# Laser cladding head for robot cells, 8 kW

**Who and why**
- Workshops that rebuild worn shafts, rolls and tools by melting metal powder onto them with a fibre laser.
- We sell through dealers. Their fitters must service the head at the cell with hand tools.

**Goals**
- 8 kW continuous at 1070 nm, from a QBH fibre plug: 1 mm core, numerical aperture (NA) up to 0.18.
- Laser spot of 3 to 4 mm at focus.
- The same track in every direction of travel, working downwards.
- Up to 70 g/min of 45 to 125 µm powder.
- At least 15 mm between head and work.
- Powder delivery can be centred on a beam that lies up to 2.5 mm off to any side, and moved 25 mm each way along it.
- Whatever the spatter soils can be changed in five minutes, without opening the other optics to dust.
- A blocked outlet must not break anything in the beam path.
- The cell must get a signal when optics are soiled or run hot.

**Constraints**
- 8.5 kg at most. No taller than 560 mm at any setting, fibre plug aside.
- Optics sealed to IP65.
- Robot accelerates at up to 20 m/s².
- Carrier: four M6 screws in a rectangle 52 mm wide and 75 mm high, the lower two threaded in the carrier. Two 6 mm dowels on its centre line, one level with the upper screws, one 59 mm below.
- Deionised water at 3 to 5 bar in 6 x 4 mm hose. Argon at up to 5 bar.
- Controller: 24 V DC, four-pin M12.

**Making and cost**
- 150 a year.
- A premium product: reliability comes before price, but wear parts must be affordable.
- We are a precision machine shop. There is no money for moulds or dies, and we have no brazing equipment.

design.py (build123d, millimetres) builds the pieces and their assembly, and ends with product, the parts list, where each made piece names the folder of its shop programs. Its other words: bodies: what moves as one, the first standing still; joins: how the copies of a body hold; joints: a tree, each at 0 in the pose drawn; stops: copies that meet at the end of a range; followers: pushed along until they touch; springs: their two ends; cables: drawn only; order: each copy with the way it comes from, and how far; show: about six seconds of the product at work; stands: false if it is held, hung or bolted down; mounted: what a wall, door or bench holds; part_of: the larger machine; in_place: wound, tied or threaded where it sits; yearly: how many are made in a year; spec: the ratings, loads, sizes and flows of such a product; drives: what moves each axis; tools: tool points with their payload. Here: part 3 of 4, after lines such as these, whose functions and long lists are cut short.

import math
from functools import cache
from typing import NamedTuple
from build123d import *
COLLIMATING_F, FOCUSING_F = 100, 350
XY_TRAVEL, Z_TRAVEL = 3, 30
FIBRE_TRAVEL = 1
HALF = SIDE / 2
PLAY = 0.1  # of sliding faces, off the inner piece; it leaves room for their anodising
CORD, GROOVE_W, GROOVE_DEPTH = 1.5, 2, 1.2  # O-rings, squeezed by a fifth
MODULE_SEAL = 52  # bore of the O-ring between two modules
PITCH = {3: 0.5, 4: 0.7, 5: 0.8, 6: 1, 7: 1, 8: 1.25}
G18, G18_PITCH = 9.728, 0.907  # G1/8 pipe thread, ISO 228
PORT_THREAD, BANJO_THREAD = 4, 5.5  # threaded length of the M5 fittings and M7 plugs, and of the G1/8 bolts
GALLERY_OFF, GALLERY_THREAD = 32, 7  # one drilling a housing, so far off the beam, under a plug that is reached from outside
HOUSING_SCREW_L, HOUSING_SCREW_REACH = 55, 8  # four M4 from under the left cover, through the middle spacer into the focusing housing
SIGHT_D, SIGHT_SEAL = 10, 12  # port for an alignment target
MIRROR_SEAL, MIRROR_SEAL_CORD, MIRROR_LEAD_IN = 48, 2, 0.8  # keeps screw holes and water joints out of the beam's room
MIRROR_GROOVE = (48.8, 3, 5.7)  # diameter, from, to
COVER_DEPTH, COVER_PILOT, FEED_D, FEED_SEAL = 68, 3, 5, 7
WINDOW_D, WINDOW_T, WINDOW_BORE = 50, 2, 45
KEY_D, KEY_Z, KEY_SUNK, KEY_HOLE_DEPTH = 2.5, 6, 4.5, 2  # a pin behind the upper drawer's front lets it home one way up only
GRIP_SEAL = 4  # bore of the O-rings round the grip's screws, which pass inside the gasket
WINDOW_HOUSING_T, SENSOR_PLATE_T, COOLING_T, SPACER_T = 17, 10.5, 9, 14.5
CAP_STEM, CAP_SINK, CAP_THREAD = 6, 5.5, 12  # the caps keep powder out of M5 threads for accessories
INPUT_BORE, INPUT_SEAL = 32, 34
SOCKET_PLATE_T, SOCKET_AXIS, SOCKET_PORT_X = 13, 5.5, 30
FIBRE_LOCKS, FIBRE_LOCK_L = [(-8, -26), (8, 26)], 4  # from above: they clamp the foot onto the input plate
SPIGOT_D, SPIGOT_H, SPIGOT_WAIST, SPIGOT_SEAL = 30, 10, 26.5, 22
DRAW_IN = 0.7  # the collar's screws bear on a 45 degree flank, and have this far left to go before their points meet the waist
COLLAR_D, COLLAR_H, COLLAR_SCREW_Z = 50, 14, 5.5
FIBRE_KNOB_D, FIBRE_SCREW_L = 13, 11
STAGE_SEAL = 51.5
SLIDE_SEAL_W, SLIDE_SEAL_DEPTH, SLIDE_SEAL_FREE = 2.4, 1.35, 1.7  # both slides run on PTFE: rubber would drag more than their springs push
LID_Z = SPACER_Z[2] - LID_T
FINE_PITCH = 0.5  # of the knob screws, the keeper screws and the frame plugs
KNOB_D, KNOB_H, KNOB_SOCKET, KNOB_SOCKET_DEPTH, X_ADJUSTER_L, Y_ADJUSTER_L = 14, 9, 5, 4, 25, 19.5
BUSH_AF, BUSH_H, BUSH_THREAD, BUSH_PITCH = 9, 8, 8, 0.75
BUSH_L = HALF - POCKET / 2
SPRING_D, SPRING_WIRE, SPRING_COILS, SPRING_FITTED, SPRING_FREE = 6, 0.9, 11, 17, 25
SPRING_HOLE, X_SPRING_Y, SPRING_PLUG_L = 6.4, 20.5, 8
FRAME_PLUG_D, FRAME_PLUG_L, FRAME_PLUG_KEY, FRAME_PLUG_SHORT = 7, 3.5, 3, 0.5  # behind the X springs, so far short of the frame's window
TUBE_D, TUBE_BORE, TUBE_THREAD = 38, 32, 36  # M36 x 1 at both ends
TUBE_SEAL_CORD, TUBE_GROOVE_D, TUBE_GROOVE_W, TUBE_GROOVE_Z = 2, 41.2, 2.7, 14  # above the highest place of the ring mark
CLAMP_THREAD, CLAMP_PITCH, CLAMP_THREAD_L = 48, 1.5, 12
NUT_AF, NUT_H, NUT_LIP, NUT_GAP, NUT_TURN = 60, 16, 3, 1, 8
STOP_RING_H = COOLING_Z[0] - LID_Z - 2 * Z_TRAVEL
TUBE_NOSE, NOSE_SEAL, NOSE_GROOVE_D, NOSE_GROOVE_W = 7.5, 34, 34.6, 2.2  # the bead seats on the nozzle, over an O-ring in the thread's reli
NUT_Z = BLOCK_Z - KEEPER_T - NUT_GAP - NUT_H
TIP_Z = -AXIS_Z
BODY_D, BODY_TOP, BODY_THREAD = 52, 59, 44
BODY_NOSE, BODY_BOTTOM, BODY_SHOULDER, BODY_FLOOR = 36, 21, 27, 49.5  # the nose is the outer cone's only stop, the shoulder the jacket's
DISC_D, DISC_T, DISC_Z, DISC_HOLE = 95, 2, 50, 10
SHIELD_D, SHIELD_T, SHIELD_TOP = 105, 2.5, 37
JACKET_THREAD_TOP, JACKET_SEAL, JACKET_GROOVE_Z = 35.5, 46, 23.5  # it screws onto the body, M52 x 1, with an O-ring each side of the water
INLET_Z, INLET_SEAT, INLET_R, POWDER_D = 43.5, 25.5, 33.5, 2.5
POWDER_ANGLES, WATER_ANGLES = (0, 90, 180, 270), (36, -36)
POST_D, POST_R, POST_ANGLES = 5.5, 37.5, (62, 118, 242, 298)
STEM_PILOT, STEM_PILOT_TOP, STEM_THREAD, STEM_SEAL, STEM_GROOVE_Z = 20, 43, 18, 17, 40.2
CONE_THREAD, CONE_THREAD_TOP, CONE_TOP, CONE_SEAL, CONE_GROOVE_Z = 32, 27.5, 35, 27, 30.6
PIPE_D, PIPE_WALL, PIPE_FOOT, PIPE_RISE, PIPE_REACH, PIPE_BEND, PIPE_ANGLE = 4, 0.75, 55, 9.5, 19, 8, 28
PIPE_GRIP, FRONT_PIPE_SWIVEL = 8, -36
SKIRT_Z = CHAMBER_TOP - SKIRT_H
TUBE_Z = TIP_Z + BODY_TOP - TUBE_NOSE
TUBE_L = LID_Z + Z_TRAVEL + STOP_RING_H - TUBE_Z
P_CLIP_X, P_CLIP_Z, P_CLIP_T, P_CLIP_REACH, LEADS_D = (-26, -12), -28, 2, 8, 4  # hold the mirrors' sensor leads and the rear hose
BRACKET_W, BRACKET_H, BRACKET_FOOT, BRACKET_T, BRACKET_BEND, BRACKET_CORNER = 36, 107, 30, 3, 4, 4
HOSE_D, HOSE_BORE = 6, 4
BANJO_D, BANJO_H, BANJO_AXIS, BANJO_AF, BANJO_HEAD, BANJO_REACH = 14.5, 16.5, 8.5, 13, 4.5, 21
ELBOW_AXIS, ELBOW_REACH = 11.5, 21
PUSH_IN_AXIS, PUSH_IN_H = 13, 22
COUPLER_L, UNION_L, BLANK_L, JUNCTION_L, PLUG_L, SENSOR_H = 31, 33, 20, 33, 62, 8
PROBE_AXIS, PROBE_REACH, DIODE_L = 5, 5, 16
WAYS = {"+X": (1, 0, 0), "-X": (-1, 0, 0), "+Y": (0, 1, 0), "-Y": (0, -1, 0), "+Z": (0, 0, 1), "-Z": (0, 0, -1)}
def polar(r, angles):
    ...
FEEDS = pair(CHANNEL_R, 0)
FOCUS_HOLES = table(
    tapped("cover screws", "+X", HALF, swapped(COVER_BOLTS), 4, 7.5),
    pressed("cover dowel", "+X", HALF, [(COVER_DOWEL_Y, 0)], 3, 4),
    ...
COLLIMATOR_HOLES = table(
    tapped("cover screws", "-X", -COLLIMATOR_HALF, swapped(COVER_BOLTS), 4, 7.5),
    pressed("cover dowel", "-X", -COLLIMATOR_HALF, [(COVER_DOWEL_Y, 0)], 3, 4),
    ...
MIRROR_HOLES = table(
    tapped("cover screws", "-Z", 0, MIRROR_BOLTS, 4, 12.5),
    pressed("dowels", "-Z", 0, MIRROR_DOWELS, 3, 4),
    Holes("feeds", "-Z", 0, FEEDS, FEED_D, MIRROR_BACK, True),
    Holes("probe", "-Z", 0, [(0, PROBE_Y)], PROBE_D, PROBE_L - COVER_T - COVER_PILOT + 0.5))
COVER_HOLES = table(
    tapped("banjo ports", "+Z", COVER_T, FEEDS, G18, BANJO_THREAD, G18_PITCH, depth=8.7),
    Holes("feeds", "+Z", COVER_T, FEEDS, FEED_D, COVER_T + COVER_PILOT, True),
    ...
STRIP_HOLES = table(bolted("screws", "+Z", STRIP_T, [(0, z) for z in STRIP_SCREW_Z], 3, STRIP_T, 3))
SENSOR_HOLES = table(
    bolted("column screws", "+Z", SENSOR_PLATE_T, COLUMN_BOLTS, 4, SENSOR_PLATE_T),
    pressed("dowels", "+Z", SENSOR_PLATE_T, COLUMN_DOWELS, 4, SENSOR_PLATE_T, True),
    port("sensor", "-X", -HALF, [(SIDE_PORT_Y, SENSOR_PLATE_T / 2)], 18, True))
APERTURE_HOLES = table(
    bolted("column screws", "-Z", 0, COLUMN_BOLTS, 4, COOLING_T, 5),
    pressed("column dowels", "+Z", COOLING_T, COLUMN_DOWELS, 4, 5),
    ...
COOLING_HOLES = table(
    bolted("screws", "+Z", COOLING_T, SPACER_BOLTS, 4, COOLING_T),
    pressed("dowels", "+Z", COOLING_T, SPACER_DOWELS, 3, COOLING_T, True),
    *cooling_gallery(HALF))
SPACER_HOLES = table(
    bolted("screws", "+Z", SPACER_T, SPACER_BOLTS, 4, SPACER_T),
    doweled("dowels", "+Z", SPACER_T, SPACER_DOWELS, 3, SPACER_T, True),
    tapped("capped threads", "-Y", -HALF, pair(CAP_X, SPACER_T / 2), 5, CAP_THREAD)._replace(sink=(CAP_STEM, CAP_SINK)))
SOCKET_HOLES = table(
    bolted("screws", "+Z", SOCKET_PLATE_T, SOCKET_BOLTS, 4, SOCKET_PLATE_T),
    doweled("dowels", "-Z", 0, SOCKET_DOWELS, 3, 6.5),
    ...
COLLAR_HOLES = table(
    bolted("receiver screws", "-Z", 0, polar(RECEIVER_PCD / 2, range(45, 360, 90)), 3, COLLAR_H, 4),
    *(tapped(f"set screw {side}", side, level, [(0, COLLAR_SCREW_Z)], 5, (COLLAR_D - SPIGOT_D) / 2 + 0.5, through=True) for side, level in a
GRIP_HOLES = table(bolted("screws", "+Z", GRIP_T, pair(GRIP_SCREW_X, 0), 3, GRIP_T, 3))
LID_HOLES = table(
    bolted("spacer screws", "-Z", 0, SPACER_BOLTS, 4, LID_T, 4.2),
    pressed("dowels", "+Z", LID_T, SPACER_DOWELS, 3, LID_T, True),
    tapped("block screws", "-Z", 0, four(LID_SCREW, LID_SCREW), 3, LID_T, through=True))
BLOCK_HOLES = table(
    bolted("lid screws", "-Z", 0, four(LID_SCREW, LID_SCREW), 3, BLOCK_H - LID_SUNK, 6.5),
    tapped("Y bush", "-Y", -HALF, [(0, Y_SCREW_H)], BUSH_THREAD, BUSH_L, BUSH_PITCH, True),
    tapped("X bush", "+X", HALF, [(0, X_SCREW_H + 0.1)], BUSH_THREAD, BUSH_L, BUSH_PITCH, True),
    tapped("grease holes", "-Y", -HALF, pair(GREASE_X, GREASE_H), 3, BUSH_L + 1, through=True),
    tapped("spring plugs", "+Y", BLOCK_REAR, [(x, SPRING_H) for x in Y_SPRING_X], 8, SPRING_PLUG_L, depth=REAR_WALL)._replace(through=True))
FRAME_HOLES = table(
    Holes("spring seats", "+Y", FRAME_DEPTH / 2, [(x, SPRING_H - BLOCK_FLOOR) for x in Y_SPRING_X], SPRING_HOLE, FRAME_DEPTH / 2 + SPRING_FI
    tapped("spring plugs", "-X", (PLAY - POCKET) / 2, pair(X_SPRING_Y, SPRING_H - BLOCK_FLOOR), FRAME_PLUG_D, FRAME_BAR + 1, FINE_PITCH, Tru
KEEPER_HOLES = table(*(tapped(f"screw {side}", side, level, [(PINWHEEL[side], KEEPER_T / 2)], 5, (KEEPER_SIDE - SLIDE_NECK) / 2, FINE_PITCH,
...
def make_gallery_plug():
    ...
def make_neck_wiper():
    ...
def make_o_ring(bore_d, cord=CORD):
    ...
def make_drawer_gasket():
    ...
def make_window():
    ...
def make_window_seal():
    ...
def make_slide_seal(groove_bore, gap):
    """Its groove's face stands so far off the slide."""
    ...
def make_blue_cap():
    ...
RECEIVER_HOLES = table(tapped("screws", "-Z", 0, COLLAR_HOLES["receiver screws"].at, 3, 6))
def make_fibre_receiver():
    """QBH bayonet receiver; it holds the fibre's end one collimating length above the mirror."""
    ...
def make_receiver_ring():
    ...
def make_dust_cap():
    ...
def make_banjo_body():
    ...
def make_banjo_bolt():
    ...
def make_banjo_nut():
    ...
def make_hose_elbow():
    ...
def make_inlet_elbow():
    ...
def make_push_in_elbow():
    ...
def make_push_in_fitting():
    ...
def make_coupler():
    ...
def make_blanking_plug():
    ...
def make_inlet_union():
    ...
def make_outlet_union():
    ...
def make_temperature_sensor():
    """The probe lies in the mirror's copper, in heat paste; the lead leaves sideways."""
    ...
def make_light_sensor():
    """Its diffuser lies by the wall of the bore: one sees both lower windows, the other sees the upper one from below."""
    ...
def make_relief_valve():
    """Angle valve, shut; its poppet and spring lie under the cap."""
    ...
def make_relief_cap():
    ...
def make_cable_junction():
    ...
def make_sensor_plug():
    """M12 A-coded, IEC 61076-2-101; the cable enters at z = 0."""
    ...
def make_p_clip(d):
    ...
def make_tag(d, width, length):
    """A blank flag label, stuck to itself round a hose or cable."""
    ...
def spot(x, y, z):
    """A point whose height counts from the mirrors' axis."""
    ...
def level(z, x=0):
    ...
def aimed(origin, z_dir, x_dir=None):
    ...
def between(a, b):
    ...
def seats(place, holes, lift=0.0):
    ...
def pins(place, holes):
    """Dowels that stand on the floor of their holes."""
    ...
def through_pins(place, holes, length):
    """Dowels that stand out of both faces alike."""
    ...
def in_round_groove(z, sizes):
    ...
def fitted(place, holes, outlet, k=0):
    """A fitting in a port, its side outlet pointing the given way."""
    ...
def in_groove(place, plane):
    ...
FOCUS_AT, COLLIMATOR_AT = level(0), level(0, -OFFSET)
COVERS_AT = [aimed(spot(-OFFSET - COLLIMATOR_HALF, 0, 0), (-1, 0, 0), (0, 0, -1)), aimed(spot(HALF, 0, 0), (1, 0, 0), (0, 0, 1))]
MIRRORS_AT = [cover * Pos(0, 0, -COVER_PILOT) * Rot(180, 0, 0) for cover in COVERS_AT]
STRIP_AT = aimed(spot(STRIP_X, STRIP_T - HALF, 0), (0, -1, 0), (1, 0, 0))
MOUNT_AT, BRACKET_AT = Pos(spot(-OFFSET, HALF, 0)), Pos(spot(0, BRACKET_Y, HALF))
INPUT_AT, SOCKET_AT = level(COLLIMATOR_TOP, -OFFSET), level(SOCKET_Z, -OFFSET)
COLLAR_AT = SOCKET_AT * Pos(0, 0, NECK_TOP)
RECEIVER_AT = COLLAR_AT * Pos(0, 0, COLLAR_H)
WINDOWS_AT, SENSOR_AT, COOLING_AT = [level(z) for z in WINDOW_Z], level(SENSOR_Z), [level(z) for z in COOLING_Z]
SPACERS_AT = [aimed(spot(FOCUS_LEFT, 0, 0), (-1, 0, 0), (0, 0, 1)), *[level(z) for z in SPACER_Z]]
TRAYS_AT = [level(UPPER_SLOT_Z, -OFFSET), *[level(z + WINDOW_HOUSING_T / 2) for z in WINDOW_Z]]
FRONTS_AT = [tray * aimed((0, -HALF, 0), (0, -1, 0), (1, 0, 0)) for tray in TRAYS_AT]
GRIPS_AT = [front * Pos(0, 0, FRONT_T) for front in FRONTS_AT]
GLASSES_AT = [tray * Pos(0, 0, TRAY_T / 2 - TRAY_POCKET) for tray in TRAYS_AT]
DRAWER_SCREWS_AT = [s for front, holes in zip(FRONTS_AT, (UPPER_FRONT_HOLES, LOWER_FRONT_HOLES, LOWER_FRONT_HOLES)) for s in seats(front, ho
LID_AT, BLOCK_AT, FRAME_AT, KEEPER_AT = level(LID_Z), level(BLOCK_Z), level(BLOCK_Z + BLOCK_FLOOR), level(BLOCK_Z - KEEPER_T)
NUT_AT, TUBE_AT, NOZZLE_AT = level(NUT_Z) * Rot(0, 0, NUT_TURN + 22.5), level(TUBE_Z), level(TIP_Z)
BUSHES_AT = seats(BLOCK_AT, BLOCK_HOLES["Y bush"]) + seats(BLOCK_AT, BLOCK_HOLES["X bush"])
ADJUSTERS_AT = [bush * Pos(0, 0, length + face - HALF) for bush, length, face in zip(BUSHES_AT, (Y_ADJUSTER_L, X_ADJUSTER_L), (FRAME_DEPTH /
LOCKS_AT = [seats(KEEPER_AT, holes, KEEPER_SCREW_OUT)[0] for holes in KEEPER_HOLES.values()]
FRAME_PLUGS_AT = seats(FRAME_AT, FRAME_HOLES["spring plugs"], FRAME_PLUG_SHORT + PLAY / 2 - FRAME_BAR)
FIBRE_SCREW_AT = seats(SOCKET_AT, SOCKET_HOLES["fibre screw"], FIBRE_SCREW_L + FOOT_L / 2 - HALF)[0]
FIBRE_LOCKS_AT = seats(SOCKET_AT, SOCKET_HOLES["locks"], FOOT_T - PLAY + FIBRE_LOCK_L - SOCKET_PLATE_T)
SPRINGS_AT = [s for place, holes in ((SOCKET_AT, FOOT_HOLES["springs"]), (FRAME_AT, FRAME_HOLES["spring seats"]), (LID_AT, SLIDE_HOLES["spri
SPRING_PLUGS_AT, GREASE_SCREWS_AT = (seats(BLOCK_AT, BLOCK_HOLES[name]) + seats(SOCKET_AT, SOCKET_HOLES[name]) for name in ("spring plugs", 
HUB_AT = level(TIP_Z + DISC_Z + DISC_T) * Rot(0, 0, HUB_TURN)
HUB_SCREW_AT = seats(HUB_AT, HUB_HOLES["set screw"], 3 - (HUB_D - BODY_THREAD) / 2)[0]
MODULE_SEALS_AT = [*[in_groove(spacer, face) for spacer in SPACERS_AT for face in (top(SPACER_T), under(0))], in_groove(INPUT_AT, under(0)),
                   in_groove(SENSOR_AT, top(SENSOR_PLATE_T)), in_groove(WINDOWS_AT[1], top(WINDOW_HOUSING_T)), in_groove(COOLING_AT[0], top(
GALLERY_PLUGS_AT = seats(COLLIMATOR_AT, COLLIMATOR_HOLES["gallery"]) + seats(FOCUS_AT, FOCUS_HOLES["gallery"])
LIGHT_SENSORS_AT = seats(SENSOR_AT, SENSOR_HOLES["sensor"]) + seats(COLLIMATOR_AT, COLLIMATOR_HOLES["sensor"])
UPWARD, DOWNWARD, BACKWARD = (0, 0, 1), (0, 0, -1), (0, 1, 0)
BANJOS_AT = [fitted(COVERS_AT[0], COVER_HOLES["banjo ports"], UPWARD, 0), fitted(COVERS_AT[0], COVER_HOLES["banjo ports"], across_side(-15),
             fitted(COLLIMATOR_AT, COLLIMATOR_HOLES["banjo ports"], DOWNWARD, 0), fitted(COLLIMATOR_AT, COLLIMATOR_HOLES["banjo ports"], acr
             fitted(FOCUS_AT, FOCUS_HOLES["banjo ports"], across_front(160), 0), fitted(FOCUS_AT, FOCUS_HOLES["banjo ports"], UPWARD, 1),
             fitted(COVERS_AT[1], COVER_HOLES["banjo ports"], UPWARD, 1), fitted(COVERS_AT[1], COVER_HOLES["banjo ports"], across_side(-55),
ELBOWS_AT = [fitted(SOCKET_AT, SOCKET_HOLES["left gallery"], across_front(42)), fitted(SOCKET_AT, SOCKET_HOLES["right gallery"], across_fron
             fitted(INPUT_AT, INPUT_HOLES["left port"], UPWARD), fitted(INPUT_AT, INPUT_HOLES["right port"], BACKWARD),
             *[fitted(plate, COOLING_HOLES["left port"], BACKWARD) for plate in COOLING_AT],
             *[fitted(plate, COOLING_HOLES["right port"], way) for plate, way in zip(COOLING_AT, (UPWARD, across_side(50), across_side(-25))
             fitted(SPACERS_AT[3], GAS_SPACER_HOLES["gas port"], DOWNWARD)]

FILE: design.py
PROBES_AT, RELIEF_AT = [fitted(cover, COVER_HOLES["probe"], BACKWARD) for cover in COVERS_AT], fitted(COOLING_AT[0], APERTURE_HOLES["relief port"], UPWARD)
P_CLIPS_AT = [fitted(FOCUS_AT, FOCUS_HOLES["clip screws"], (way, 0, 0), k) for k, way in enumerate((-1, 1))]
PUSH_IN_ELBOW_AT, PUSH_IN_AT = fitted(SOCKET_AT, SOCKET_HOLES["side port"], UPWARD), seats(SOCKET_AT, SOCKET_HOLES["top port"])[0]
INLET_ANGLES = POWDER_ANGLES + WATER_ANGLES
INLETS_AT = [fitted(NOZZLE_AT * Rot(0, 0, a), INLET, UPWARD) for a in INLET_ANGLES]
STEMS_AT = [NOZZLE_AT * Rot(0, 0, a) * Pos(INLET_R, 0, PIPE_FOOT) * Rot(0, 0, FRONT_PIPE_SWIVEL * (a == 270)) for a in INLET_ANGLES]
UNIONS_AT = [stem * aimed(PIPE_KNEE + PIPE_WAY * (PIPE_REACH - PIPE_GRIP), PIPE_WAY) for stem in STEMS_AT]
POSTS_AT = [NOZZLE_AT * Pos(x, y, DISC_Z - POST_H) for x, y in polar(POST_R, POST_ANGLES)]
# these hang in the hoses and the sensor lead
COUPLERS_AT = [between((-166, 0, 52), (-170, 0, 82)), between((50, -31, -62), (53, -31, -31)), between((-87, -61, 52), (-112, -54, 36)), between((52, 22, -148), (52, 24, -117))]
LEAD = [(-72, 24, -95), (-76, 28, -106), (-79, 32, -116)]
OUTLET_AT, JUNCTION_AT, PLUG_AT = between((33, -48, -167), (24, -48, -184)), between((-57, 14, -68), LEAD[0]), between(LEAD[-1], (-94, 38, -177))
LONG_HOSE = [(84, -48, -153), (101, -52, -103), (101, -54, -47), (86, -56, 6), (54, -60, 47), (18, -62, 70), (-19, -62, 77), (-52, -62, 70)]
SOCKET_HOSE = [(-149, 1, 102), (-123, -30, 101), (-109, -32, 102), (-85, -17, 106), (-76, -10, 99)]


def tag_place(a, b, c, toward):
    """At the point b of a hose that runs from a to c, the leaf toward the given side."""
    along = ((spot(*b) - spot(*a)).normalized() + (spot(*c) - spot(*b)).normalized()).normalized()
    return aimed(spot(*b), along, Vector(toward) - along * along.dot(Vector(toward)))


TAGS_AT = [tag_place(*LEAD, (-1, 0, 0)), tag_place(*LONG_HOSE[-3:], DOWNWARD), tag_place(*SOCKET_HOSE[1:4], (0.2, -0.1, -1))]


if __name__ == "__main__":
    spacer, cooling_plate, window_housing, cover = make_spacer(), make_cooling_plate(), make_window_housing(), make_mirror_cover()
    tray, lower_front, grip, gasket, window, window_seal = make_drawer_tray(), make_lower_drawer_front(), make_drawer_grip(), make_drawer_gasket(), make_window(), make_window_seal()
    keeper_screw, frame_plug, bush, spring, post, stem = make_keeper_screw(), make_frame_plug(), make_adjuster_bush(), make_spring(), make_shield_post(), make_inlet_stem()
    banjo_body, banjo_bolt, banjo_nut, elbow, inlet_elbow = make_banjo_body(), make_banjo_bolt(), make_banjo_nut(), make_hose_elbow(), make_inlet_elbow()
    union, coupler, probe, blue_cap, gallery_plug = make_inlet_union(), make_coupler(), make_temperature_sensor(), make_blue_cap(), make_gallery_plug()
    light_sensor = make_light_sensor()
    assembly = Compound(children=[
        COLLIMATOR_AT * make_collimator_housing(),  # Collimator housing-1
        FOCUS_AT * make_focusing_housing(),  # Focusing housing-1
        MIRRORS_AT[0] * make_collimating_mirror(),  # Collimating mirror-1
        MIRRORS_AT[1] * make_focusing_mirror(),  # Focusing mirror-1
        *[at * cover for at in COVERS_AT],  # Mirror cover
        SPACERS_AT[0] * make_middle_spacer(),  # Middle spacer-1
        STRIP_AT * make_middle_strip(),  # Middle strip-1
        MOUNT_AT * make_mounting_plate(),  # Mounting plate-1
        BRACKET_AT * make_bracket(),  # Bracket-1
        INPUT_AT * make_input_plate(),  # Input plate-1
        SOCKET_AT * make_socket_plate(),  # Socket plate-1
        SOCKET_AT * make_socket_slide(),  # Socket slide-1
        COLLAR_AT * make_socket_collar(),  # Socket collar-1
        FIBRE_SCREW_AT * make_fibre_screw(),  # Fibre screw-1
        INPUT_AT * under(COOLING_T).location * make_slide_seal(INPUT_SEAL, 0),  # Socket seal-1
        SOCKET_AT * Pos(0, 0, SOCKET_PLATE_T) * make_neck_wiper(),  # Neck wiper-1
        RECEIVER_AT * make_fibre_receiver(),  # Fibre receiver-1
        RECEIVER_AT * make_receiver_ring(),  # Receiver ring-1
        RECEIVER_AT * make_dust_cap(),  # Dust cap-1
        *[at * tray for at in TRAYS_AT],  # Drawer tray
        FRONTS_AT[0] * make_upper_drawer_front(),  # Upper drawer front-1
        *[at * lower_front for at in FRONTS_AT[1:]],  # Lower drawer front
        *[at * grip for at in GRIPS_AT],  # Drawer grip
        *[in_groove(at, under(0)) * gasket for at in FRONTS_AT],  # Drawer gasket
        *[in_groove(at * Pos(x, y), under(0)) * make_o_ring(GRIP_SEAL) for at in FRONTS_AT for x, y in GRIP_HOLES["screws"].at],  # Grip O-ring
        *[at * window for at in GLASSES_AT],  # Window
        *[at * Pos(0, 0, WINDOW_T) * window_seal for at in GLASSES_AT],  # Window seal
        *[at * window_housing for at in WINDOWS_AT],  # Window housing
        SENSOR_AT * make_sensor_plate(),  # Sensor plate-1
        COOLING_AT[0] * make_aperture_plate(),  # Aperture plate-1
        *[at * cooling_plate for at in COOLING_AT[1:]],  # Cooling plate
        *[at * spacer for at in SPACERS_AT[1:3]],  # Spacer
        SPACERS_AT[3] * make_gas_spacer(),  # Gas spacer-1
        LID_AT * make_stage_lid(),  # Stage lid-1
        level(LID_Z - PLAY) * make_slide_seal(STAGE_SEAL, PLAY),  # Stage seal-1
        BLOCK_AT * make_centring_block(),  # Centring block-1
        FRAME_AT * make_cross_frame(),  # Cross frame-1
        *[at * frame_plug for at in FRAME_PLUGS_AT],  # Frame plug
        LID_AT * make_slide(),  # Slide-1
        KEEPER_AT * make_keeper_plate(),  # Keeper plate-1
        *[at * keeper_screw for at in LOCKS_AT],  # Keeper screw
        *[at * bush for at in BUSHES_AT],  # Adjuster bush
        ADJUSTERS_AT[0] * make_y_adjuster(),  # Y adjuster-1
        ADJUSTERS_AT[1] * make_x_adjuster(),  # X adjuster-1
        *[at * spring for at in SPRINGS_AT],  # Spring
        level(NUT_Z + NUT_LIP) * make_clamp_ring(),  # Clamp ring-1
        NUT_AT * make_clamp_nut(),  # Clamp nut-1
        TUBE_AT * make_tube(),  # Tube-1
        level(LID_Z + Z_TRAVEL) * make_stop_ring(),  # Stop ring-1
        NOZZLE_AT * make_nozzle_body(),  # Nozzle body-1
        NOZZLE_AT * make_water_jacket(),  # Water jacket-1
        NOZZLE_AT * make_inner_cone(),  # Inner cone-1
        NOZZLE_AT * make_outer_cone(),  # Outer cone-1
        level(TIP_Z + SKIRT_Z) * make_distribution_ring(),  # Distribution ring-1
        level(TIP_Z + STEM_SEAT) * make_gap_shim(),  # Gap shim-1
        level(TIP_Z + DISC_Z) * make_upper_disc(),  # Upper disc-1
        HUB_AT * make_disc_nut(),  # Disc nut-1
        level(TIP_Z + SHIELD_TOP - SHIELD_T) * make_shield_disc(),  # Shield disc-1
        *[at * post for at in POSTS_AT],  # Shield post
        *[at * stem for at in STEMS_AT],  # Inlet stem
        *[at * inlet_elbow for at in INLETS_AT],  # Inlet elbow
        *[at * union for at in UNIONS_AT],  # Inlet union
        *[at * banjo_body for at in BANJOS_AT],  # Banjo body
        *[at * banjo_bolt for at in BANJOS_AT],  # Banjo bolt
        *[at * banjo_nut for at in BANJOS_AT],  # Banjo nut
        *[at * elbow for at in ELBOWS_AT],  # Hose elbow
        PUSH_IN_ELBOW_AT * make_push_in_elbow(),  # Push-in elbow-1
        PUSH_IN_AT * make_push_in_fitting(),  # Push-in fitting-1
        *[at * coupler for at in COUPLERS_AT],  # Coupler
        COUPLERS_AT[2] * Pos(0, 0, COUPLER_L) * make_blanking_plug(),  # Blanking plug-1
        OUTLET_AT * make_outlet_union(),  # Outlet union-1
        *[at * gallery_plug for at in GALLERY_PLUGS_AT],  # Gallery plug
        RELIEF_AT * make_relief_valve(),  # Relief valve-1
        RELIEF_AT * make_relief_cap(),  # Relief cap-1
        *[at * probe for at in PROBES_AT],  # Temperature sensor
        *[at * light_sensor for at in LIGHT_SENSORS_AT],  # Stray-light sensor
        JUNCTION_AT * make_cable_junction(),  # Cable junction-1
        PLUG_AT * make_sensor_plug(),  # Sensor plug-1
        P_CLIPS_AT[0] * make_p_clip(LEADS_D),  # Lead clip-1
        P_CLIPS_AT[1] * make_p_clip(HOSE_D),  # Hose clip-1
        TAGS_AT[0] * make_tag(5, 12, 37),  # Cable tag-1
        TAGS_AT[1] * make_tag(HOSE_D, 14, 8),  # Short hose tag-1
        TAGS_AT[2] * make_tag(HOSE_D, 9, 19),  # Long hose tag-1
        *[s * blue_cap for at in SPACERS_AT for s in seats(at, SPACER_HOLES["capped threads"], CAP_SINK)],  # Blue cap
        *[at * make_o_ring(MODULE_SEAL) for at in MODULE_SEALS_AT],  # Module O-ring
        *[at * Pos(0, 0, sum(MIRROR_GROOVE[1:]) / 2) * make_o_ring(MIRROR_SEAL, MIRROR_SEAL_CORD) for at in MIRRORS_AT],  # Mirror O-ring
        *[in_groove(at * Pos(x, y), under(-COVER_PILOT)) * make_o_ring(FEED_SEAL) for at in COVERS_AT for x, y in FEEDS],  # Feed O-ring

        in_groove(STRIP_AT, under(0)) * make_o_ring(SIGHT_SEAL),  # Strip O-ring-1
        *[in_groove(at, top(z)) * make_o_ring(SPIGOT_SEAL) for at, z in ((SOCKET_AT, SPIGOT_TOP), (COLLAR_AT, COLLAR_H))],  # Collar O-ring
        level(LID_Z - TUBE_GROOVE_Z - TUBE_GROOVE_W / 2) * make_o_ring(TUBE_D - 0.5, TUBE_SEAL_CORD),  # Tube O-ring-1
        in_round_groove(TUBE_Z, TUBE_RELIEFS[0]) * make_o_ring(NOSE_SEAL),  # Nozzle O-ring-1
        in_round_groove(TIP_Z, STEM_GROOVE) * make_o_ring(STEM_SEAL),  # Inner cone O-ring-1
        in_round_groove(TIP_Z, CONE_GROOVE) * make_o_ring(CONE_SEAL),  # Outer cone O-ring-1
        in_round_groove(TIP_Z, JACKET_GROOVE) * make_o_ring(BODY_NOSE),  # Inner jacket O-ring-1
        in_groove(NOZZLE_AT, top(BODY_SHOULDER)) * make_o_ring(JACKET_SEAL),  # Outer jacket O-ring-1
        *[s * make_cap_screw(4, 12) for at in COVERS_AT for s in seats(at, COVER_HOLES["housing screws"])],  # Cover screw
        *[s * make_cap_screw(4, 20) for at in COVERS_AT for s in seats(at, COVER_HOLES["mirror screws"])],  # Mirror screw
        *[s * make_cap_screw(4, HOUSING_SCREW_L) for s in pins(COLLIMATOR_AT, COLLIMATOR_HOLES["screw seats"])],  # Housing screw
        *[s * make_cap_screw(4, 70) for s in seats(LID_AT, LID_HOLES["spacer screws"])],  # Spacer screw
        *[s * make_cap_screw(4, 55) for s in seats(COOLING_AT[0], APERTURE_HOLES["column screws"])],  # Column screw
        *[s * make_cap_screw(4, 30) for s in seats(SOCKET_AT, SOCKET_HOLES["screws"])],  # Socket screw
        *[s * make_cap_screw(5, 16) for s in seats(MOUNT_AT, MOUNT_HOLES["housing screws"])],  # Plate screw
        *[s * make_cap_screw(4, 10) for s in seats(FOCUS_AT, FOCUS_HOLES["bracket screws"], BRACKET_T)],  # Bracket screw
        *[s * make_cap_screw(3, 8) for s in seats(STRIP_AT, STRIP_HOLES["screws"])],  # Strip screw
        *[at * Pos(0, 0, P_CLIP_T) * make_cap_screw(3, 8) for at in P_CLIPS_AT],  # Clip screw
        *[s * make_cap_screw(3, 16) for s in seats(COLLAR_AT, COLLAR_HOLES["receiver screws"])],  # Receiver screw
        *[s * make_cap_screw(3, 12) for at in GRIPS_AT for s in seats(at, GRIP_HOLES["screws"])],  # Grip screw
        *[s * make_cap_screw(3, 10) for s in DRAWER_SCREWS_AT],  # Drawer screw
        *[s * make_cap_screw(3, 16) for s in seats(BLOCK_AT, BLOCK_HOLES["lid screws"])],  # Lid screw
        *[at * Pos(0, 0, POST_H + DISC_T) * make_button_screw(6) for at in POSTS_AT],  # Disc screw
        *[at * under(-SHIELD_T - POST_SHORT).location * make_button_screw(6) for at in POSTS_AT],  # Shield screw
        *[at * make_button_screw(4) for at in GREASE_SCREWS_AT],  # Grease screw
        *[s * make_set_screw(5, 10) for name in list(COLLAR_HOLES)[1:] for s in seats(COLLAR_AT, COLLAR_HOLES[name], SPIGOT_WAIST / 2 + DRAW_IN + 10 - COLLAR_D / 2)],  # Collar screw
        *[at * make_set_screw(8, SPRING_PLUG_L) for at in SPRING_PLUGS_AT],  # Spring plug
        *[at * make_set_screw(3, FIBRE_LOCK_L) for at in FIBRE_LOCKS_AT],  # Fibre lock screw
        HUB_SCREW_AT * make_set_screw(3, 3),  # Disc nut screw-1
        *[s * make_dowel(3, 8) for at, holes in ((COLLIMATOR_AT, COLLIMATOR_HOLES), (FOCUS_AT, FOCUS_HOLES)) for s in pins(at, holes["cover dowel"])],  # Cover dowel
        *[s * make_dowel(3, 8) for at in MIRRORS_AT for s in pins(at, MIRROR_HOLES["dowels"])],  # Mirror dowel
        *[s * make_dowel(3, 24) for s in pins(COLLIMATOR_AT, COLLIMATOR_HOLES["middle dowels"])],  # Middle dowel
        *[s * make_dowel(4, 10) for at, holes in ((FOCUS_AT, FOCUS_HOLES), (COOLING_AT[0], APERTURE_HOLES)) for s in pins(at, holes["column dowels"])],  # Column dowel
        *[s * make_dowel(4, 20) for s in through_pins(SENSOR_AT, SENSOR_HOLES["dowels"], 20)],  # Sensor dowel
        *[s * make_dowel(3, 8) for s in pins(COOLING_AT[0], APERTURE_HOLES["spacer dowels"]) + seats(LID_AT, LID_HOLES["dowels"], -4)],  # Spacer dowel
        *[s * make_dowel(3, 16) for at in COOLING_AT[1:] for s in through_pins(at, COOLING_HOLES["dowels"], 16)],  # Cooling dowel
        pins(COLLIMATOR_AT, COLLIMATOR_HOLES["drawer key"])[0] * make_dowel(KEY_D, 6),  # Drawer dowel-1
        *[s * make_dowel(3, 20) for s in pins(COLLIMATOR_AT, COLLIMATOR_HOLES["socket dowels"])],  # Socket dowel
        *[s * make_dowel(4, 12) for s in pins(COLLIMATOR_AT, COLLIMATOR_HOLES["plate dowels"])],  # Plate dowel
    ])


# ================================================================ product
ALUMINIUM, BRASS, STEEL = "aluminium 6061-T6", "brass C360", "alloy steel 42CrMo4"
GREY, DARK_GREY, ORANGE = "#69727d anodised", "#58606a anodised", "#bf8538 anodised"


def made(name, material, finish, **more):
    return name, {"folder": name.lower().replace(" ", "_"), "material": material, "finish": finish, **more}


def bought(name, what, finish=None, material=None, grams=None, **more):
    extras = {"finish": finish, "material": material, "grams": grams}
    return name, {"bought": what, **{key: value for key, value in extras.items() if value}, **more}


def thread(male, d, pitch, z0, z1):
    return {"male": male, "d": d, "pitch": pitch, "from": [0, 0, z0], "to": [0, 0, z1]}


def threads_of(holes):
    way = Vector(WAYS[holes.side])
    return [{"male": False, "d": holes.thread[0], "pitch": holes.thread[1], "from": list(p), "to": list(p - way * holes.thread[2])} for p in holes.mouths()]


def o_ring(name, bore_d, cord=CORD):
    return bought(name, f"ORING {bore_d:g}x{cord:g}", "black rubber", "rubber FKM")


def copies(name, first, last=None):
    return [f"{name}-{k}" for k in range(first, (last or first) + 1)]


def put(names, way, travel=30, **more):
    return {"put": names.split(", ") if isinstance(names, str) else names, "from": [round(v, 4) for v in WAYS.get(way, way)], "travel": travel, **more}


def each(name, places, first=1, travel=20, way=(0, 0, 1)):
    """One step a copy, each along its own axis."""
    return [put(f"{name}-{first + k}", tuple(Plane(at).from_local_coords(way) - at.position), travel) for k, at in enumerate(places)]


def group(name, first, *steps):
    return {"group": name, "steps": [{"put": [first]}, *steps]}


def joint(name, kind, on, at, axis, reach=None, **more):
    return {"name": name, "type": kind, "on": on, "moves": name, "at": list(at), "axis": list(axis), **({"range": reach} if reach else {}), **more}


def screw_joint(name, on, place, pitch, reach, **more):
    """Its value grows as it is unscrewed; reach is in mm."""
    return joint(name, "screw", on, place.position, Plane(place).z_dir, [360 * v / pitch for v in reach], pitch=pitch, **more)


def end(place, point, way, body="frame"):
    """Where a hose leaves a fitting, and the way that it leaves."""
    plane = Plane(place)
    return body, plane.from_local_coords(point), plane.from_local_coords(way) - plane.origin


def banjo(k):
    return end(BANJOS_AT[k], (BANJO_REACH, 0, BANJO_AXIS), (1, 0, 0))


def elbow_end(k):
    return end(ELBOWS_AT[k], (ELBOW_REACH, 0, ELBOW_AXIS), (1, 0, 0))


def probe_end(k):
    return end(PROBES_AT[k], (PROBE_REACH, 0, PROBE_AXIS), (1, 0, 0))


def near_end(place, body="frame", inside=0):
    return end(place, (0, 0, inside), DOWNWARD, body)


def far_end(place, length, body="frame"):
    return end(place, (0, 0, length), UPWARD, body)


def hose(start, via, stop, d=HOSE_D, finish="clear"):
    points = [start[1], *[spot(*p) for p in via], stop[1]]
    middle = [["frame", list(p), list(((p - a).normalized() + (b - p).normalized()).normalized())] for a, p, b in zip(points, points[1:], points[2:])]
    return {"d": d, "finish": finish, "through": [[start[0], list(start[1]), list(start[2])], *middle, [stop[0], list(stop[1]), list(-stop[2])]]}


def through_clip(k, d, aside=0):
    """Two points, in and out of a P-clip."""
    x = P_CLIP_X[k] + (2 * k - 1) * P_CLIP_REACH + aside
    return [(x, HALF + d / 2 + 1, P_CLIP_Z + z) for z in (8, -6)]


def flow(of, bar, start, stop, clear):
    return {"of": of, "bar": bar, "in": list(start[1] - start[2]), "out": list(stop[1] - stop[2]), "bore": clear}


def mirror_group(n, name, way):
    return group(f"mirror {n}", name, put(f"Mirror O-ring-{n}", way), put(copies("Mirror dowel", 2 * n - 1, 2 * n), way), put(copies("Feed O-ring", 2 * n - 1, 2 * n), way),
                 put(f"Mirror cover-{n}", way), put(copies("Mirror screw", 4 * n - 3, 4 * n), way))


def spacer_steps(k, name, way):
    """Spacer k goes onto its dowels, between its two O-rings."""
    return [put(f"Module O-ring-{2 * k + 1}", way), put(name, way), put(f"Module O-ring-{2 * k + 2}", way)]


def with_dowels(name, dowels):
    """A plate gets its dowels on the bench, and goes under the column."""
    return [group(name.lower(), name, put(dowels, "+Z")), put(f"@{name.lower()}", "-Z")]


def drawer_steps(n, front):
    return [group(f"drawer {n}", f"Drawer tray-{n}", put(f"Window-{n}", "+Z"), put(f"Window seal-{n}", "+Z"), put(f"Drawer gasket-{n}", "-Y"),
                  put(copies("Grip O-ring", 2 * n - 1, 2 * n), "-Y"), put(front, "-Y"),
                  put(f"Drawer grip-{n}", "-Y"), put(copies("Grip screw", 2 * n - 1, 2 * n), "-Y")),
            put(f"@drawer {n}", "-Y", 75), put(copies("Drawer screw", 2 * n - 1, 2 * n), "-Y")]


FRONTS = ["Upper drawer front-1", "Lower drawer front-1", "Lower drawer front-2"]
DRAWERS = ["upper drawer", "middle drawer", "lower drawer"]
SPACERS = ["Middle spacer-1", "Spacer-1", "Spacer-2", "Gas spacer-1"]
DOWELED = {"Cover": ["Collimator housing-1", "Focusing housing-1"], "Drawer": ["Collimator housing-1"],
           **{dowel: [piece for piece in pieces for _ in range(2)] for dowel, pieces in {
               "Mirror": ["Collimating mirror-1", "Focusing mirror-1"], "Column": ["Focusing housing-1", "Aperture plate-1"], "Sensor": ["Sensor plate-1"],
               "Spacer": ["Aperture plate-1", "Stage lid-1"], "Cooling": copies("Cooling plate", 1, 2), **dict.fromkeys(("Middle", "Socket", "Plate"), ["Collimator housing-1"])}.items()}}
MIRROR = "water-cooled copper mirror 51, 90 degree off-axis paraboloid f {}, diamond-turned to 0.25 um form and 5 nm rms, gold on nickel, 8 kW at 1070 nm, with test record"
RELIEF = "relief valve M5 with sealing ring, angle type, opens at 0.3 bar, passes 30 L/min of argon at 0.5 bar"
BANJO = "banjo fitting G1/8 for 6 x 4 hose, with sealing rings and union nut, 10 bar"
BANJO_NIPPLE = {"d": 9, "pitch": 0.75, "from": [BANJO_REACH - 11.5, 0, BANJO_AXIS], "to": [BANJO_REACH - 7, 0, BANJO_AXIS]}
RECEIVER = "QBH fibre receiver with bayonet lock, 8 kW"
M5_STUB = [thread(True, 5, PITCH[5], 0, -PORT_THREAD)]
LOCK_OPEN, DRAWER_SCREW_OPEN, NUT_OPEN, HOSE_ASIDE = 180, 10.5, 0.75, 100  # half a turn frees a lock
NUT_OUT, CAP_OFF, BAYONET_TURN = 11.5, 40, 30
STAGE_FREE = dict.fromkeys(("front lock", "right lock", "rear lock", "left lock"), LOCK_OPEN)
FIBRE_FREE = dict.fromkeys(("left fibre lock", "right fibre lock"), LOCK_OPEN)
NUT_FREE = {"clamp nut": 360 * NUT_OPEN / CLAMP_PITCH}
XY_TURN = 360 * XY_TRAVEL / FINE_PITCH

product = {
    "name": "Laser cladding head, 8 kW, with two copper mirrors and a ring nozzle",
    "yearly": 150,
    "part_of": "robot laser cladding cell",
    "stands": False,
    "mounted": ["Mounting plate-1"],
    "pieces": dict([
        *[made(name, ALUMINIUM, GREY) for name in ("Collimator housing", "Focusing housing", "Window housing", "Sensor plate", "Spacer", "Gas spacer", "Upper drawer front", "Lower drawer front",
                                                   "Drawer tray", "Mounting plate")],
        *[made(name, ALUMINIUM, DARK_GREY) for name in ("Mirror cover", "Middle spacer", "Middle strip", "Input plate", "Socket collar", "Aperture plate", "Cooling plate")],
        made("Socket plate", ALUMINIUM, DARK_GREY, threads=threads_of(SOCKET_HOLES["fibre screw"])),
        made("Stage lid", ALUMINIUM, "#3c4147 anodised"),
        made("Centring block", ALUMINIUM, DARK_GREY, threads=threads_of(BLOCK_HOLES["X bush"]) + threads_of(BLOCK_HOLES["Y bush"])),
        made("Drawer grip", ALUMINIUM, ORANGE),
        made("Bracket", "structural steel S355", "black paint"),
        made("Socket slide", BRASS, "brass"),
        made("Fibre screw", STEEL, "blackened steel", threads=[thread(True, 5, FINE_PITCH, -FIBRE_SCREW_L, -1)]),
        made("Cross frame", "phosphor bronze", "bronze", threads=threads_of(FRAME_HOLES["spring plugs"])),
        made("Frame plug", BRASS, "brass", threads=[thread(True, FRAME_PLUG_D, FINE_PITCH, 0, FRAME_PLUG_L)]),
        made("Slide", ALUMINIUM, DARK_GREY, threads=[thread(True, CLAMP_THREAD, CLAMP_PITCH, SLIDE_END, SLIDE_RELIEF[1])]),
        made("Keeper plate", BRASS, "brass", threads=[t for holes in KEEPER_HOLES.values() for t in threads_of(holes)]),
        *[made(name, STEEL, "nickel", threads=[thread(True, 5, FINE_PITCH, -screw.length, -1)])
          for name, screw in (("X adjuster", X_ADJUSTER), ("Y adjuster", Y_ADJUSTER), ("Keeper screw", KEEPER_SCREW))],
        made("Adjuster bush", BRASS, "nickel", threads=[thread(False, 5, FINE_PITCH, -BUSH_L, BUSH_MOUTH[1]), thread(True, BUSH_THREAD, BUSH_PITCH, -BUSH_L, 0)]),
        made("Spring", "spring steel", "steel"),
        made("Clamp ring", BRASS, "brass"),
        made("Clamp nut", ALUMINIUM, GREY, threads=[thread(False, CLAMP_THREAD, CLAMP_PITCH, NUT_RELIEF[2], NUT_H)]),
        made("Tube", ALUMINIUM, "#78838f anodised", threads=[thread(True, TUBE_THREAD, RING_PITCH, 0, TUBE_RELIEFS[0][1]), thread(True, TUBE_THREAD, RING_PITCH, TUBE_L - STOP_RING_H, TUBE_L - 1.5)]),
        made("Stop ring", ALUMINIUM, "#1c1c1e anodised", threads=[thread(False, TUBE_THREAD, RING_PITCH, 0, STOP_RING_H)]),
        made("Nozzle body", "copper", "copper", threads=[*[thread(False, d, RING_PITCH, z0, z1) for d, z0, z1 in BODY_THREADS], thread(True, BODY_THREAD, RING_PITCH, DISC_Z + DISC_T, BODY_TOP),
                                                         thread(True, BODY_D, RING_PITCH, BODY_SHOULDER, JACKET_THREAD_TOP + 1)]),
        made("Water jacket", "copper", "copper", threads=[thread(False, BODY_D, RING_PITCH, JACKET_RELIEF[2], JACKET_THREAD_TOP)]),
        made("Inner cone", "copper", "copper", threads=[thread(True, STEM_THREAD, RING_PITCH, STEM_PILOT_TOP + THREAD_RUN_OUT, BODY_FLOOR)]),
        made("Outer cone", BRASS, "brass", threads=[thread(True, CONE_THREAD, RING_PITCH, CONE_RELIEF[2], CONE_THREAD_TOP)]),
        made("Distribution ring", BRASS, "brass"),
        made("Gap shim", "brass C260", "brass"),
        made("Shield disc", "copper", "copper"),
        made("Upper disc", "stainless steel 304", "stainless steel"),
        made("Disc nut", ALUMINIUM, "#3c4147 anodised", threads=[thread(False, BODY_THREAD, RING_PITCH, 0, HUB_H)]),
        made("Shield post", BRASS, "nickel"),
        made("Inlet stem", "stainless steel 304", "stainless steel"),
        *[bought(name, MIRROR.format(focal), "gold", "copper", grams, threads=threads_of(MIRROR_HOLES["cover screws"]))
          for name, focal, grams in (("Collimating mirror", COLLIMATING_F, 645), ("Focusing mirror", FOCUSING_F, 587))],
        bought("Fibre receiver", RECEIVER, "brass", "brass", 150, threads=threads_of(RECEIVER_HOLES["screws"])),
        bought("Receiver ring", RECEIVER, "brass", "aluminium", 38),
        bought("Dust cap", "dust cap for a QBH receiver", "#c8961e plastic", "LDPE", 6),
        bought("Window", "protective window 50 x 2, fused silica, coated for 1070 nm", "clear", "glass", 9),
        bought("Window seal", "spring-energised face seal 46.5 x 50.5 x 3.4, PTFE", "white plastic", "PTFE", 2, flexible=True),
        *[bought(name, f"spring-energised face seal, outside {d + 2 * SLIDE_SEAL_W:g}, 1/16 inch section, PTFE, light spring", "white plastic", "PTFE", 1, flexible=True)
          for name, d in (("Stage seal", STAGE_SEAL), ("Socket seal", INPUT_SEAL))],
        bought("Neck wiper", "flat sealing ring 37.5 x 46 x 1, PTFE", "white plastic", "PTFE", 1, flexible=True),
        bought("Drawer gasket", "O-ring 43 x 1.5, FKM, laid in an oval", "black rubber", "rubber FKM", 0.5),
        bought("Banjo body", BANJO, "nickel", "aluminium", 5, threads=[{**BANJO_NIPPLE, "male": True}]),
        bought("Banjo bolt", BANJO, "#1476d2 anodised", "aluminium", 5, threads=[thread(True, G18, G18_PITCH, 0, -BANJO_THREAD)]),
        bought("Banjo nut", BANJO, "#1c46b4 anodised", "aluminium", 2, threads=[{**BANJO_NIPPLE, "male": False}]),
        bought("Hose elbow", "swivel elbow M5 with sealing ring, for 6 x 4 hose, with union nut, 10 bar", "nickel", "brass", 12, threads=M5_STUB),
        bought("Inlet elbow", "swivel compression elbow M5 with sealing ring, for 4 mm tube, 10 bar", "stainless steel", "stainless steel", 8, threads=M5_STUB),
        bought("Inlet union", "compression union, 4 mm tube to 6 x 4 hose, 10 bar", "stainless steel", "stainless steel", 20),
        bought("Outlet union", "straight union for 6 x 4 hose, 10 bar", "nickel", "brass", 10),
        bought("Push-in elbow", "long push-in elbow M5, 6 mm hose, 10 bar", "black plastic", "PBT", 6, threads=M5_STUB),
        bought("Push-in fitting", "slim push-in fitting M5, 6 mm hose, 10 bar", "black plastic", "PBT", 5, threads=M5_STUB),
        bought("Coupler", "push-in straight coupler, 6 mm hose, 10 bar", "black plastic", "PBT", 4),
        bought("Blanking plug", "blanking plug for a 6 mm push-in fitting", "white plastic", "PP", 1),
        bought("Gallery plug", "blanking plug M7 with sealing ring, 10 bar", "nickel", "brass", 2, threads=[thread(True, GALLERY_THREAD, PITCH[GALLERY_THREAD], 0, -PORT_THREAD)]),
        bought("Relief valve", RELIEF, "nickel", "brass", 12, threads=M5_STUB),
        bought("Relief cap", RELIEF, "#c02820 plastic", "PP", 1),
        bought("Temperature sensor", "screw-in Pt1000 temperature probe M4, 3 x 35, two wires, 1 mA", "stainless steel", "stainless steel", 4, threads=[thread(True, 4, PITCH[4], 0, -5.5)]),
        bought("Stray-light sensor", "screw-in photodiode M5 with sealing ring, diffuser and 1070 nm filter, two wires, 1 mA", "stainless steel", "stainless steel", 4, threads=M5_STUB),
        bought("Cable junction", "moulded four-way sensor cable junction, 30 V", "black plastic", "TPU", 5),
        bought("Sensor plug", "moulded cable plug M12 A, 4 pins, 30 V, 2 A", "black plastic", "TPU", 18),
        *[bought(name, "flag label, vinyl", "#d8c81e plastic", "PVC", 0.2, flexible=True) for name in ("Cable tag", "Short hose tag", "Long hose tag")],
        *[bought(name, f"P-clip {d} mm for an M3 screw", "black plastic", "PA6", 0.4) for name, d in (("Lead clip", LEADS_D), ("Hose clip", HOSE_D))],
        bought("Blue cap", "ribbed push-in cover cap for a 6 mm hole", "#1258b4 plastic", "LDPE", 0.2, flexible=True),
        o_ring("Module O-ring", MODULE_SEAL), o_ring("Mirror O-ring", MIRROR_SEAL, MIRROR_SEAL_CORD), o_ring("Grip O-ring", GRIP_SEAL), o_ring("Feed O-ring", FEED_SEAL), o_ring("Strip O-ring", SIGHT_SEAL),
        o_ring("Collar O-ring", SPIGOT_SEAL), o_ring("Tube O-ring", TUBE_D - 0.5, TUBE_SEAL_CORD), o_ring("Nozzle O-ring", NOSE_SEAL), o_ring("Inner cone O-ring", STEM_SEAL),
        o_ring("Outer cone O-ring", CONE_SEAL), o_ring("Inner jacket O-ring", BODY_NOSE), o_ring("Outer jacket O-ring", JACKET_SEAL),
        *[bought(name, size, "stainless steel", "stainless steel 304") for name, size in {
            "Cover screw": "ISO4762 M4x12", "Mirror screw": "ISO4762 M4x20", "Housing screw": "ISO4762 M4x55", "Spacer screw": "ISO4762 M4x70", "Column screw": "ISO4762 M4x55",
            "Socket screw": "ISO4762 M4x30", "Plate screw": "ISO4762 M5x16", "Bracket screw": "ISO4762 M4x10", "Strip screw": "ISO4762 M3x8", "Receiver screw": "ISO4762 M3x16",
            "Grip screw": "ISO4762 M3x12", "Drawer screw": "ISO4762 M3x10", "Lid screw": "ISO4762 M3x16", "Disc screw": "ISO7380 M3x6", "Shield screw": "ISO7380 M3x6",
            "Grease screw": "ISO7380 M3x4", "Clip screw": "ISO4762 M3x8", "Spring plug": "ISO4026 M8x8", "Cover dowel": "ISO2338 3x8", "Mirror dowel": "ISO2338 3x8",
            "Middle dowel": "ISO2338 3x24", "Column dowel": "ISO2338 4x10", "Sensor dowel": "ISO2338 4x20", "Spacer dowel": "ISO2338 3x8", "Cooling dowel": "ISO2338 3x16",
            "Socket dowel": "ISO2338 3x20", "Plate dowel": "ISO2338 4x12", "Drawer dowel": "ISO2338 2.5x6"}.items()],
        # set screws that bear on their points are hardened, class 45H
        *[bought(name, size, "zinc steel") for name, size in {"Collar screw": "ISO4026 M5x10", "Fibre lock screw": "ISO4026 M3x4", "Disc nut screw": "ISO4026 M3x3"}.items()]]),
    "bodies": {
        "frame": ["Collimator housing-1"],
        "fibre": ["Socket slide-1", "Neck wiper-1", "Socket collar-1", "Fibre receiver-1", *copies("Collar O-ring", 1, 2), *copies("Collar screw", 1, 4), *copies("Receiver screw", 1, 4)],
        "bayonet ring": ["Receiver ring-1"], "dust cap": ["Dust cap-1"],
        "fibre screw": ["Fibre screw-1"], "left fibre lock": ["Fibre lock screw-1"], "right fibre lock": ["Fibre lock screw-2"],
        "nozzle y": ["Cross frame-1", *copies("Frame plug", 1, 2), *copies("Spring", 7, 8)],
        "nozzle x": ["Slide-1", "Keeper plate-1", "Tube O-ring-1", "Clamp ring-1"],
        "y knob": ["Y adjuster-1"], "x knob": ["X adjuster-1"], "clamp nut": ["Clamp nut-1"],
        **{name: [f"Keeper screw-{n}"] for n, name in enumerate(STAGE_FREE, 1)},
        "nozzle z": ["Tube-1", "Stop ring-1", "Nozzle body-1", "Water jacket-1", "Inner cone-1", "Outer cone-1", "Distribution ring-1", "Gap shim-1", "Upper disc-1", "Disc nut-1", "Shield disc-1",
                     "Disc nut screw-1", *[f"{name} O-ring-1" for name in ("Nozzle", "Inner cone", "Outer cone", "Inner jacket", "Outer jacket")],
                     *[copy for name in ("Shield post", "Disc screw", "Shield screw") for copy in copies(name, 1, 4)],
                     *[copy for name in ("Inlet elbow", "Inlet stem", "Inlet union") for copy in copies(name, 1, 6)]],
        **{name: [f"Drawer tray-{n}", FRONTS[n - 1], f"Drawer grip-{n}", f"Drawer gasket-{n}", f"Window-{n}", f"Window seal-{n}",
                  *copies("Grip screw", 2 * n - 1, 2 * n), *copies("Grip O-ring", 2 * n - 1, 2 * n)]
           for n, name in enumerate(DRAWERS, 1)},
        "hose end": ["Coupler-3"], "blanking plug": ["Blanking plug-1"], "sensor plug": ["Sensor plug-1"],
        **{f"drawer screw {n}": [f"Drawer screw-{n}"] for n in range(1, 7)}},
    "joins": [
        *[[f"{dowel} dowel-{n}", piece, "press"] for dowel, pieces in DOWELED.items() for n, piece in enumerate(pieces, 1)],
        # threads with sealant or threadlocker, which a key still undoes
        *[[copy, "Centring block-1", "glue"] for copy in copies("Spring plug", 1, 4) + copies("Adjuster bush", 1, 2)],
        *[[copy, "Socket plate-1", "glue"] for copy in copies("Spring plug", 5, 6)], *[[copy, "Cross frame-1", "glue"] for copy in copies("Frame plug", 1, 2)],
        *[[copy, "Socket collar-1", "glue"] for copy in copies("Collar screw", 1, 4)], ["Tube-1", "Nozzle body-1", "glue"],
        *[[f"Blue cap-{n}", SPACERS[(n - 1) // 2], "press"] for n in range(1, 9)],
        *[[f"Window seal-{n}", f"Drawer tray-{n}", "press"] for n in range(1, 4)], ["Neck wiper-1", "Socket slide-1", "press"],
        # a nut swages the fitting's ferrule onto the stem, and can be undone
        *[[f"Inlet stem-{n}", f"{fitting}-{n}", "crimp"] for n in range(1, 7) for fitting in ("Inlet elbow", "Inlet union")]],
    "joints": [
        joint("nozzle y", "slide", "frame", FRAME_AT.position, (0, 1, 0), [-XY_TRAVEL, XY_TRAVEL], after=STAGE_FREE),
        joint("nozzle x", "slide", "nozzle y", FRAME_AT.position, (1, 0, 0), [-XY_TRAVEL, XY_TRAVEL], after=STAGE_FREE),
        # unclamped, the tube also turns, as far as its hoses allow
        joint("nozzle z", "slide", "nozzle x", NUT_AT.position, UPWARD, [-Z_TRAVEL, Z_TRAVEL], after=NUT_FREE, holds_by=["Clamp ring-1", "Tube-1"]),
        joint("clamp nut", "screw", "nozzle x", NUT_AT.position, DOWNWARD, [0, 360 * NUT_OUT / CLAMP_PITCH], pitch=CLAMP_PITCH, comes_out=True),
        screw_joint("y knob", "frame", ADJUSTERS_AT[0], FINE_PITCH, (-XY_TRAVEL, Y_ADJUSTER_L - XY_TRAVEL), after=STAGE_FREE, comes_out=True),
        screw_joint("x knob", "frame", ADJUSTERS_AT[1], FINE_PITCH, (-XY_TRAVEL, X_ADJUSTER_L - XY_TRAVEL), after=STAGE_FREE, comes_out=True),
        # both slides are locked across their travel, so that locking pushes neither off its screw
        *[screw_joint(name, "nozzle x", at, FINE_PITCH, (0, KEEPER_SCREW.length), comes_out=True) for name, at in zip(STAGE_FREE, LOCKS_AT)],
        joint("fibre", "slide", "frame", SOCKET_AT.position, (0, 1, 0), [-FIBRE_TRAVEL, FIBRE_TRAVEL], after=FIBRE_FREE),
        screw_joint("fibre screw", "frame", FIBRE_SCREW_AT, FINE_PITCH, (-FIBRE_TRAVEL, FIBRE_SCREW_L - FIBRE_TRAVEL), after=FIBRE_FREE, comes_out=True),
        *[screw_joint(name, "frame", at, PITCH[3], (0, FIBRE_LOCK_L + 0.5), comes_out=True) for name, at in zip(FIBRE_FREE, FIBRE_LOCKS_AT)],
        joint("bayonet ring", "hinge", "fibre", RECEIVER_AT.position, UPWARD, [0, BAYONET_TURN]),
        # cap and plug are there for shipping, and come off for the fibre and the water's return
        joint("dust cap", "slide", "bayonet ring", RECEIVER_AT.position, UPWARD, [0, CAP_OFF], loose=True),
        joint("blanking plug", "slide", "hose end", COUPLERS_AT[2].position, Plane(COUPLERS_AT[2]).z_dir, [0, 15], loose=True, after={"hose end": HOSE_ASIDE}),
        *[screw_joint(f"drawer screw {n}", "frame", at, PITCH[3], (0, DRAWER_SCREW_OPEN), comes_out=True) for n, at in enumerate(DRAWER_SCREWS_AT, 1)],
        *[joint(name, "slide", "frame", at.position, (0, -1, 0), [0, 70], comes_out=True,
                after={**({} if k else {"hose end": HOSE_ASIDE}), **{f"drawer screw {2 * k + n}": 360 * DRAWER_SCREW_OPEN / PITCH[3] for n in (1, 2)}})
          for k, (name, at) in enumerate(zip(DRAWERS, TRAYS_AT))],
        # these two have no pins: they dangle on their hose and cable, and the hose's end is bent aside to draw the upper drawer
        joint("hose end", "hinge", "frame", spot(*LONG_HOSE[-1]), UPWARD, slack=True),
        joint("sensor plug", "hinge", "frame", far_end(JUNCTION_AT, JUNCTION_L)[1], BACKWARD, slack=True)],

    "stops": [
        *[{"joint": "nozzle y", "at": v, "between": ["Cross frame-1", "Centring block-1"]} for v in (-XY_TRAVEL, XY_TRAVEL)],
        *[{"joint": "nozzle x", "at": v, "between": ["Slide-1", "Cross frame-1"]} for v in (-XY_TRAVEL, XY_TRAVEL)],
        *[{"joint": "fibre", "at": v, "between": ["Socket slide-1", "Socket plate-1"]} for v in (-FIBRE_TRAVEL, FIBRE_TRAVEL)],
        {"joint": "nozzle z", "at": -Z_TRAVEL, "between": ["Stop ring-1", "Slide-1"]}, {"joint": "nozzle z", "at": Z_TRAVEL, "between": ["Stop ring-1", "Aperture plate-1"]}],
    "followers": [{"joint": "nozzle y", "between": ["Cross frame-1", "Y adjuster-1"], "toward": -1}, {"joint": "nozzle x", "between": ["Slide-1", "X adjuster-1"], "toward": 1},
                  {"joint": "fibre", "between": ["Socket slide-1", "Fibre screw-1"], "toward": -1}],
    "springs": [{"copy": f"Spring-{k + 1}", "from": [first, list(at.position)], "to": [second, list((at * Pos(0, 0, SPRING_FITTED)).position)]}
                for k, (at, (first, second)) in enumerate(zip(SPRINGS_AT, 2 * [("fibre", "frame")] + 4 * [("nozzle y", "frame")] + 2 * [("nozzle x", "nozzle y")]))],
    # Coolant: deionised water with an inhibitor for copper and aluminium in one loop.
    "cables": [
        # optics water: in at the focusing mirror's open banjo, out at the union before the centring block
        hose(banjo(6), [(51, -5, 65), (39, -25, 81), (28, -44, 68)], banjo(5)),
        hose(banjo(4), [(-10, -47, -13), (-30, -48, -6), (-46, -47, -10)], banjo(3)),
        hose(banjo(2), [(-132, -47, -70), (-146, -28, -86), (-160, -7, -66)], banjo(1)),
        hose(banjo(0), [], near_end(COUPLERS_AT[0])),
        hose(far_end(COUPLERS_AT[0], COUPLER_L), [(-167, -3, 99), (-154, -15, 112), (-134, -37, 111), (-119, -53, 100), (-113, -54, 86)], elbow_end(0)),
        hose(end(PUSH_IN_ELBOW_AT, (PUSH_IN_H + 5, 0, PUSH_IN_AXIS), (1, 0, 0)), SOCKET_HOSE, far_end(PUSH_IN_AT, PUSH_IN_H)),
        hose(elbow_end(1), [(-91, -50, 90), (-111, -45, 104), (-131, -40, 100), (-147, -33, 85)], elbow_end(2)),
        hose(elbow_end(3), [(-52, 20, 47), (-38, 44, 38), (-10, 46, 6), *through_clip(1, HOSE_D), (-4, 45, -88), (-33, 46, -127), (-48, 24, -135)], elbow_end(6)),
        hose(elbow_end(9), [], near_end(OUTLET_AT, inside=6)),
        # nozzle water: in at the coupler on the right, out at the plugged coupler on the long hose
        hose(near_end(COUPLERS_AT[1]), [], elbow_end(7)),
        hose(elbow_end(4), [(-44, 26, -77), (-41, 43, -99), (-44, 26, -121)], elbow_end(5)),
        hose(elbow_end(8), [(60, 10, -137), (62, 38, -139), (59, 62, -157), (57, 59, -186), (53, 40, -208)], far_end(UNIONS_AT[4], UNION_L, "nozzle z")),  # bowed back, for the nozzle's stroke
        hose(far_end(UNIONS_AT[5], UNION_L, "nozzle z"), LONG_HOSE, near_end(COUPLERS_AT[2], "hose end", 13)),
        # shield gas
        hose(elbow_end(10), [(-47, 6, -188), (-36, -14, -209), (-18, -29, -219), (0, -32, -221), (19, -28, -217), (40, -10, -200), (50, 16, -175)], near_end(COUPLERS_AT[3])),
        # sensors
        hose(far_end(LIGHT_SENSORS_AT[0], SENSOR_H), [], near_end(JUNCTION_AT), 3, "#24508c plastic"),
        hose(far_end(LIGHT_SENSORS_AT[1], SENSOR_H), [(-95, -52, 6), (-99, -47, -18), (-98, -42, -42), (-84, -22, -49), (-62, 2, -53)], near_end(JUNCTION_AT), 3, "#24508c plastic"),
        hose(probe_end(0), [(-155, 38, 5), (-146, 46, 22), (-130, 44, 42), (-66, 44, 44), (-43, 40, 18), *through_clip(0, LEADS_D, -1), (-42, 39, -46), (-49, 22, -53)],
             near_end(JUNCTION_AT), 2, "black rubber"),
        hose(probe_end(1), [(48, 39, 1), (30, 47, 3), (0, 40, 6), (-26, 40, -3), *through_clip(0, LEADS_D, 1), (-40, 41, -48), (-48, 24, -56)], near_end(JUNCTION_AT), 2, "black rubber"),
        hose(far_end(JUNCTION_AT, JUNCTION_L), LEAD[1:2], near_end(PLUG_AT, "sensor plug", 9), 5, "grey plastic")],
    "order": [
        mirror_group(1, "Collimating mirror-1", "-X"), mirror_group(2, "Focusing mirror-1", "+X"),
        {"put": ["Collimator housing-1"]}, put("Drawer dowel-1", "-Y"),
        put(copies("Middle dowel", 1, 2), "+X"), *spacer_steps(0, SPACERS[0], "+X"), put("Focusing housing-1", "+X"), put(copies("Housing screw", 1, 4), "-X", 110),
        *each("Gallery plug", GALLERY_PLUGS_AT),
        put("Cover dowel-1", "-X"), put("@mirror 1", "-X", 90), put(copies("Cover screw", 1, 4), "-X"),
        put("Cover dowel-2", "+X"), put("@mirror 2", "+X", 90), put(copies("Cover screw", 5, 8), "+X"),
        put("Strip O-ring-1", "-Y"), put("Middle strip-1", "-Y"), put(copies("Strip screw", 1, 4), "-Y"),
        put(copies("Socket dowel", 1, 2), "+Z"), put("Module O-ring-9", "+Z"), put("Input plate-1", "+Z"), put("Socket seal-1", "+Z"),
        put("Socket slide-1", "+Z"), put("Socket plate-1", "+Z", 40), put(copies("Socket screw", 1, 4), "+Z", 40), put(copies("Spring", 1, 2), "+Y"), put(copies("Spring plug", 5, 6), "+Y"),
        put("Fibre screw-1", "-Y"), put(copies("Grease screw", 3, 4), "-Y"), put(copies("Fibre lock screw", 1, 2), "+Z"), put("Neck wiper-1", "+Z"), put("Collar O-ring-1", "+Z"),
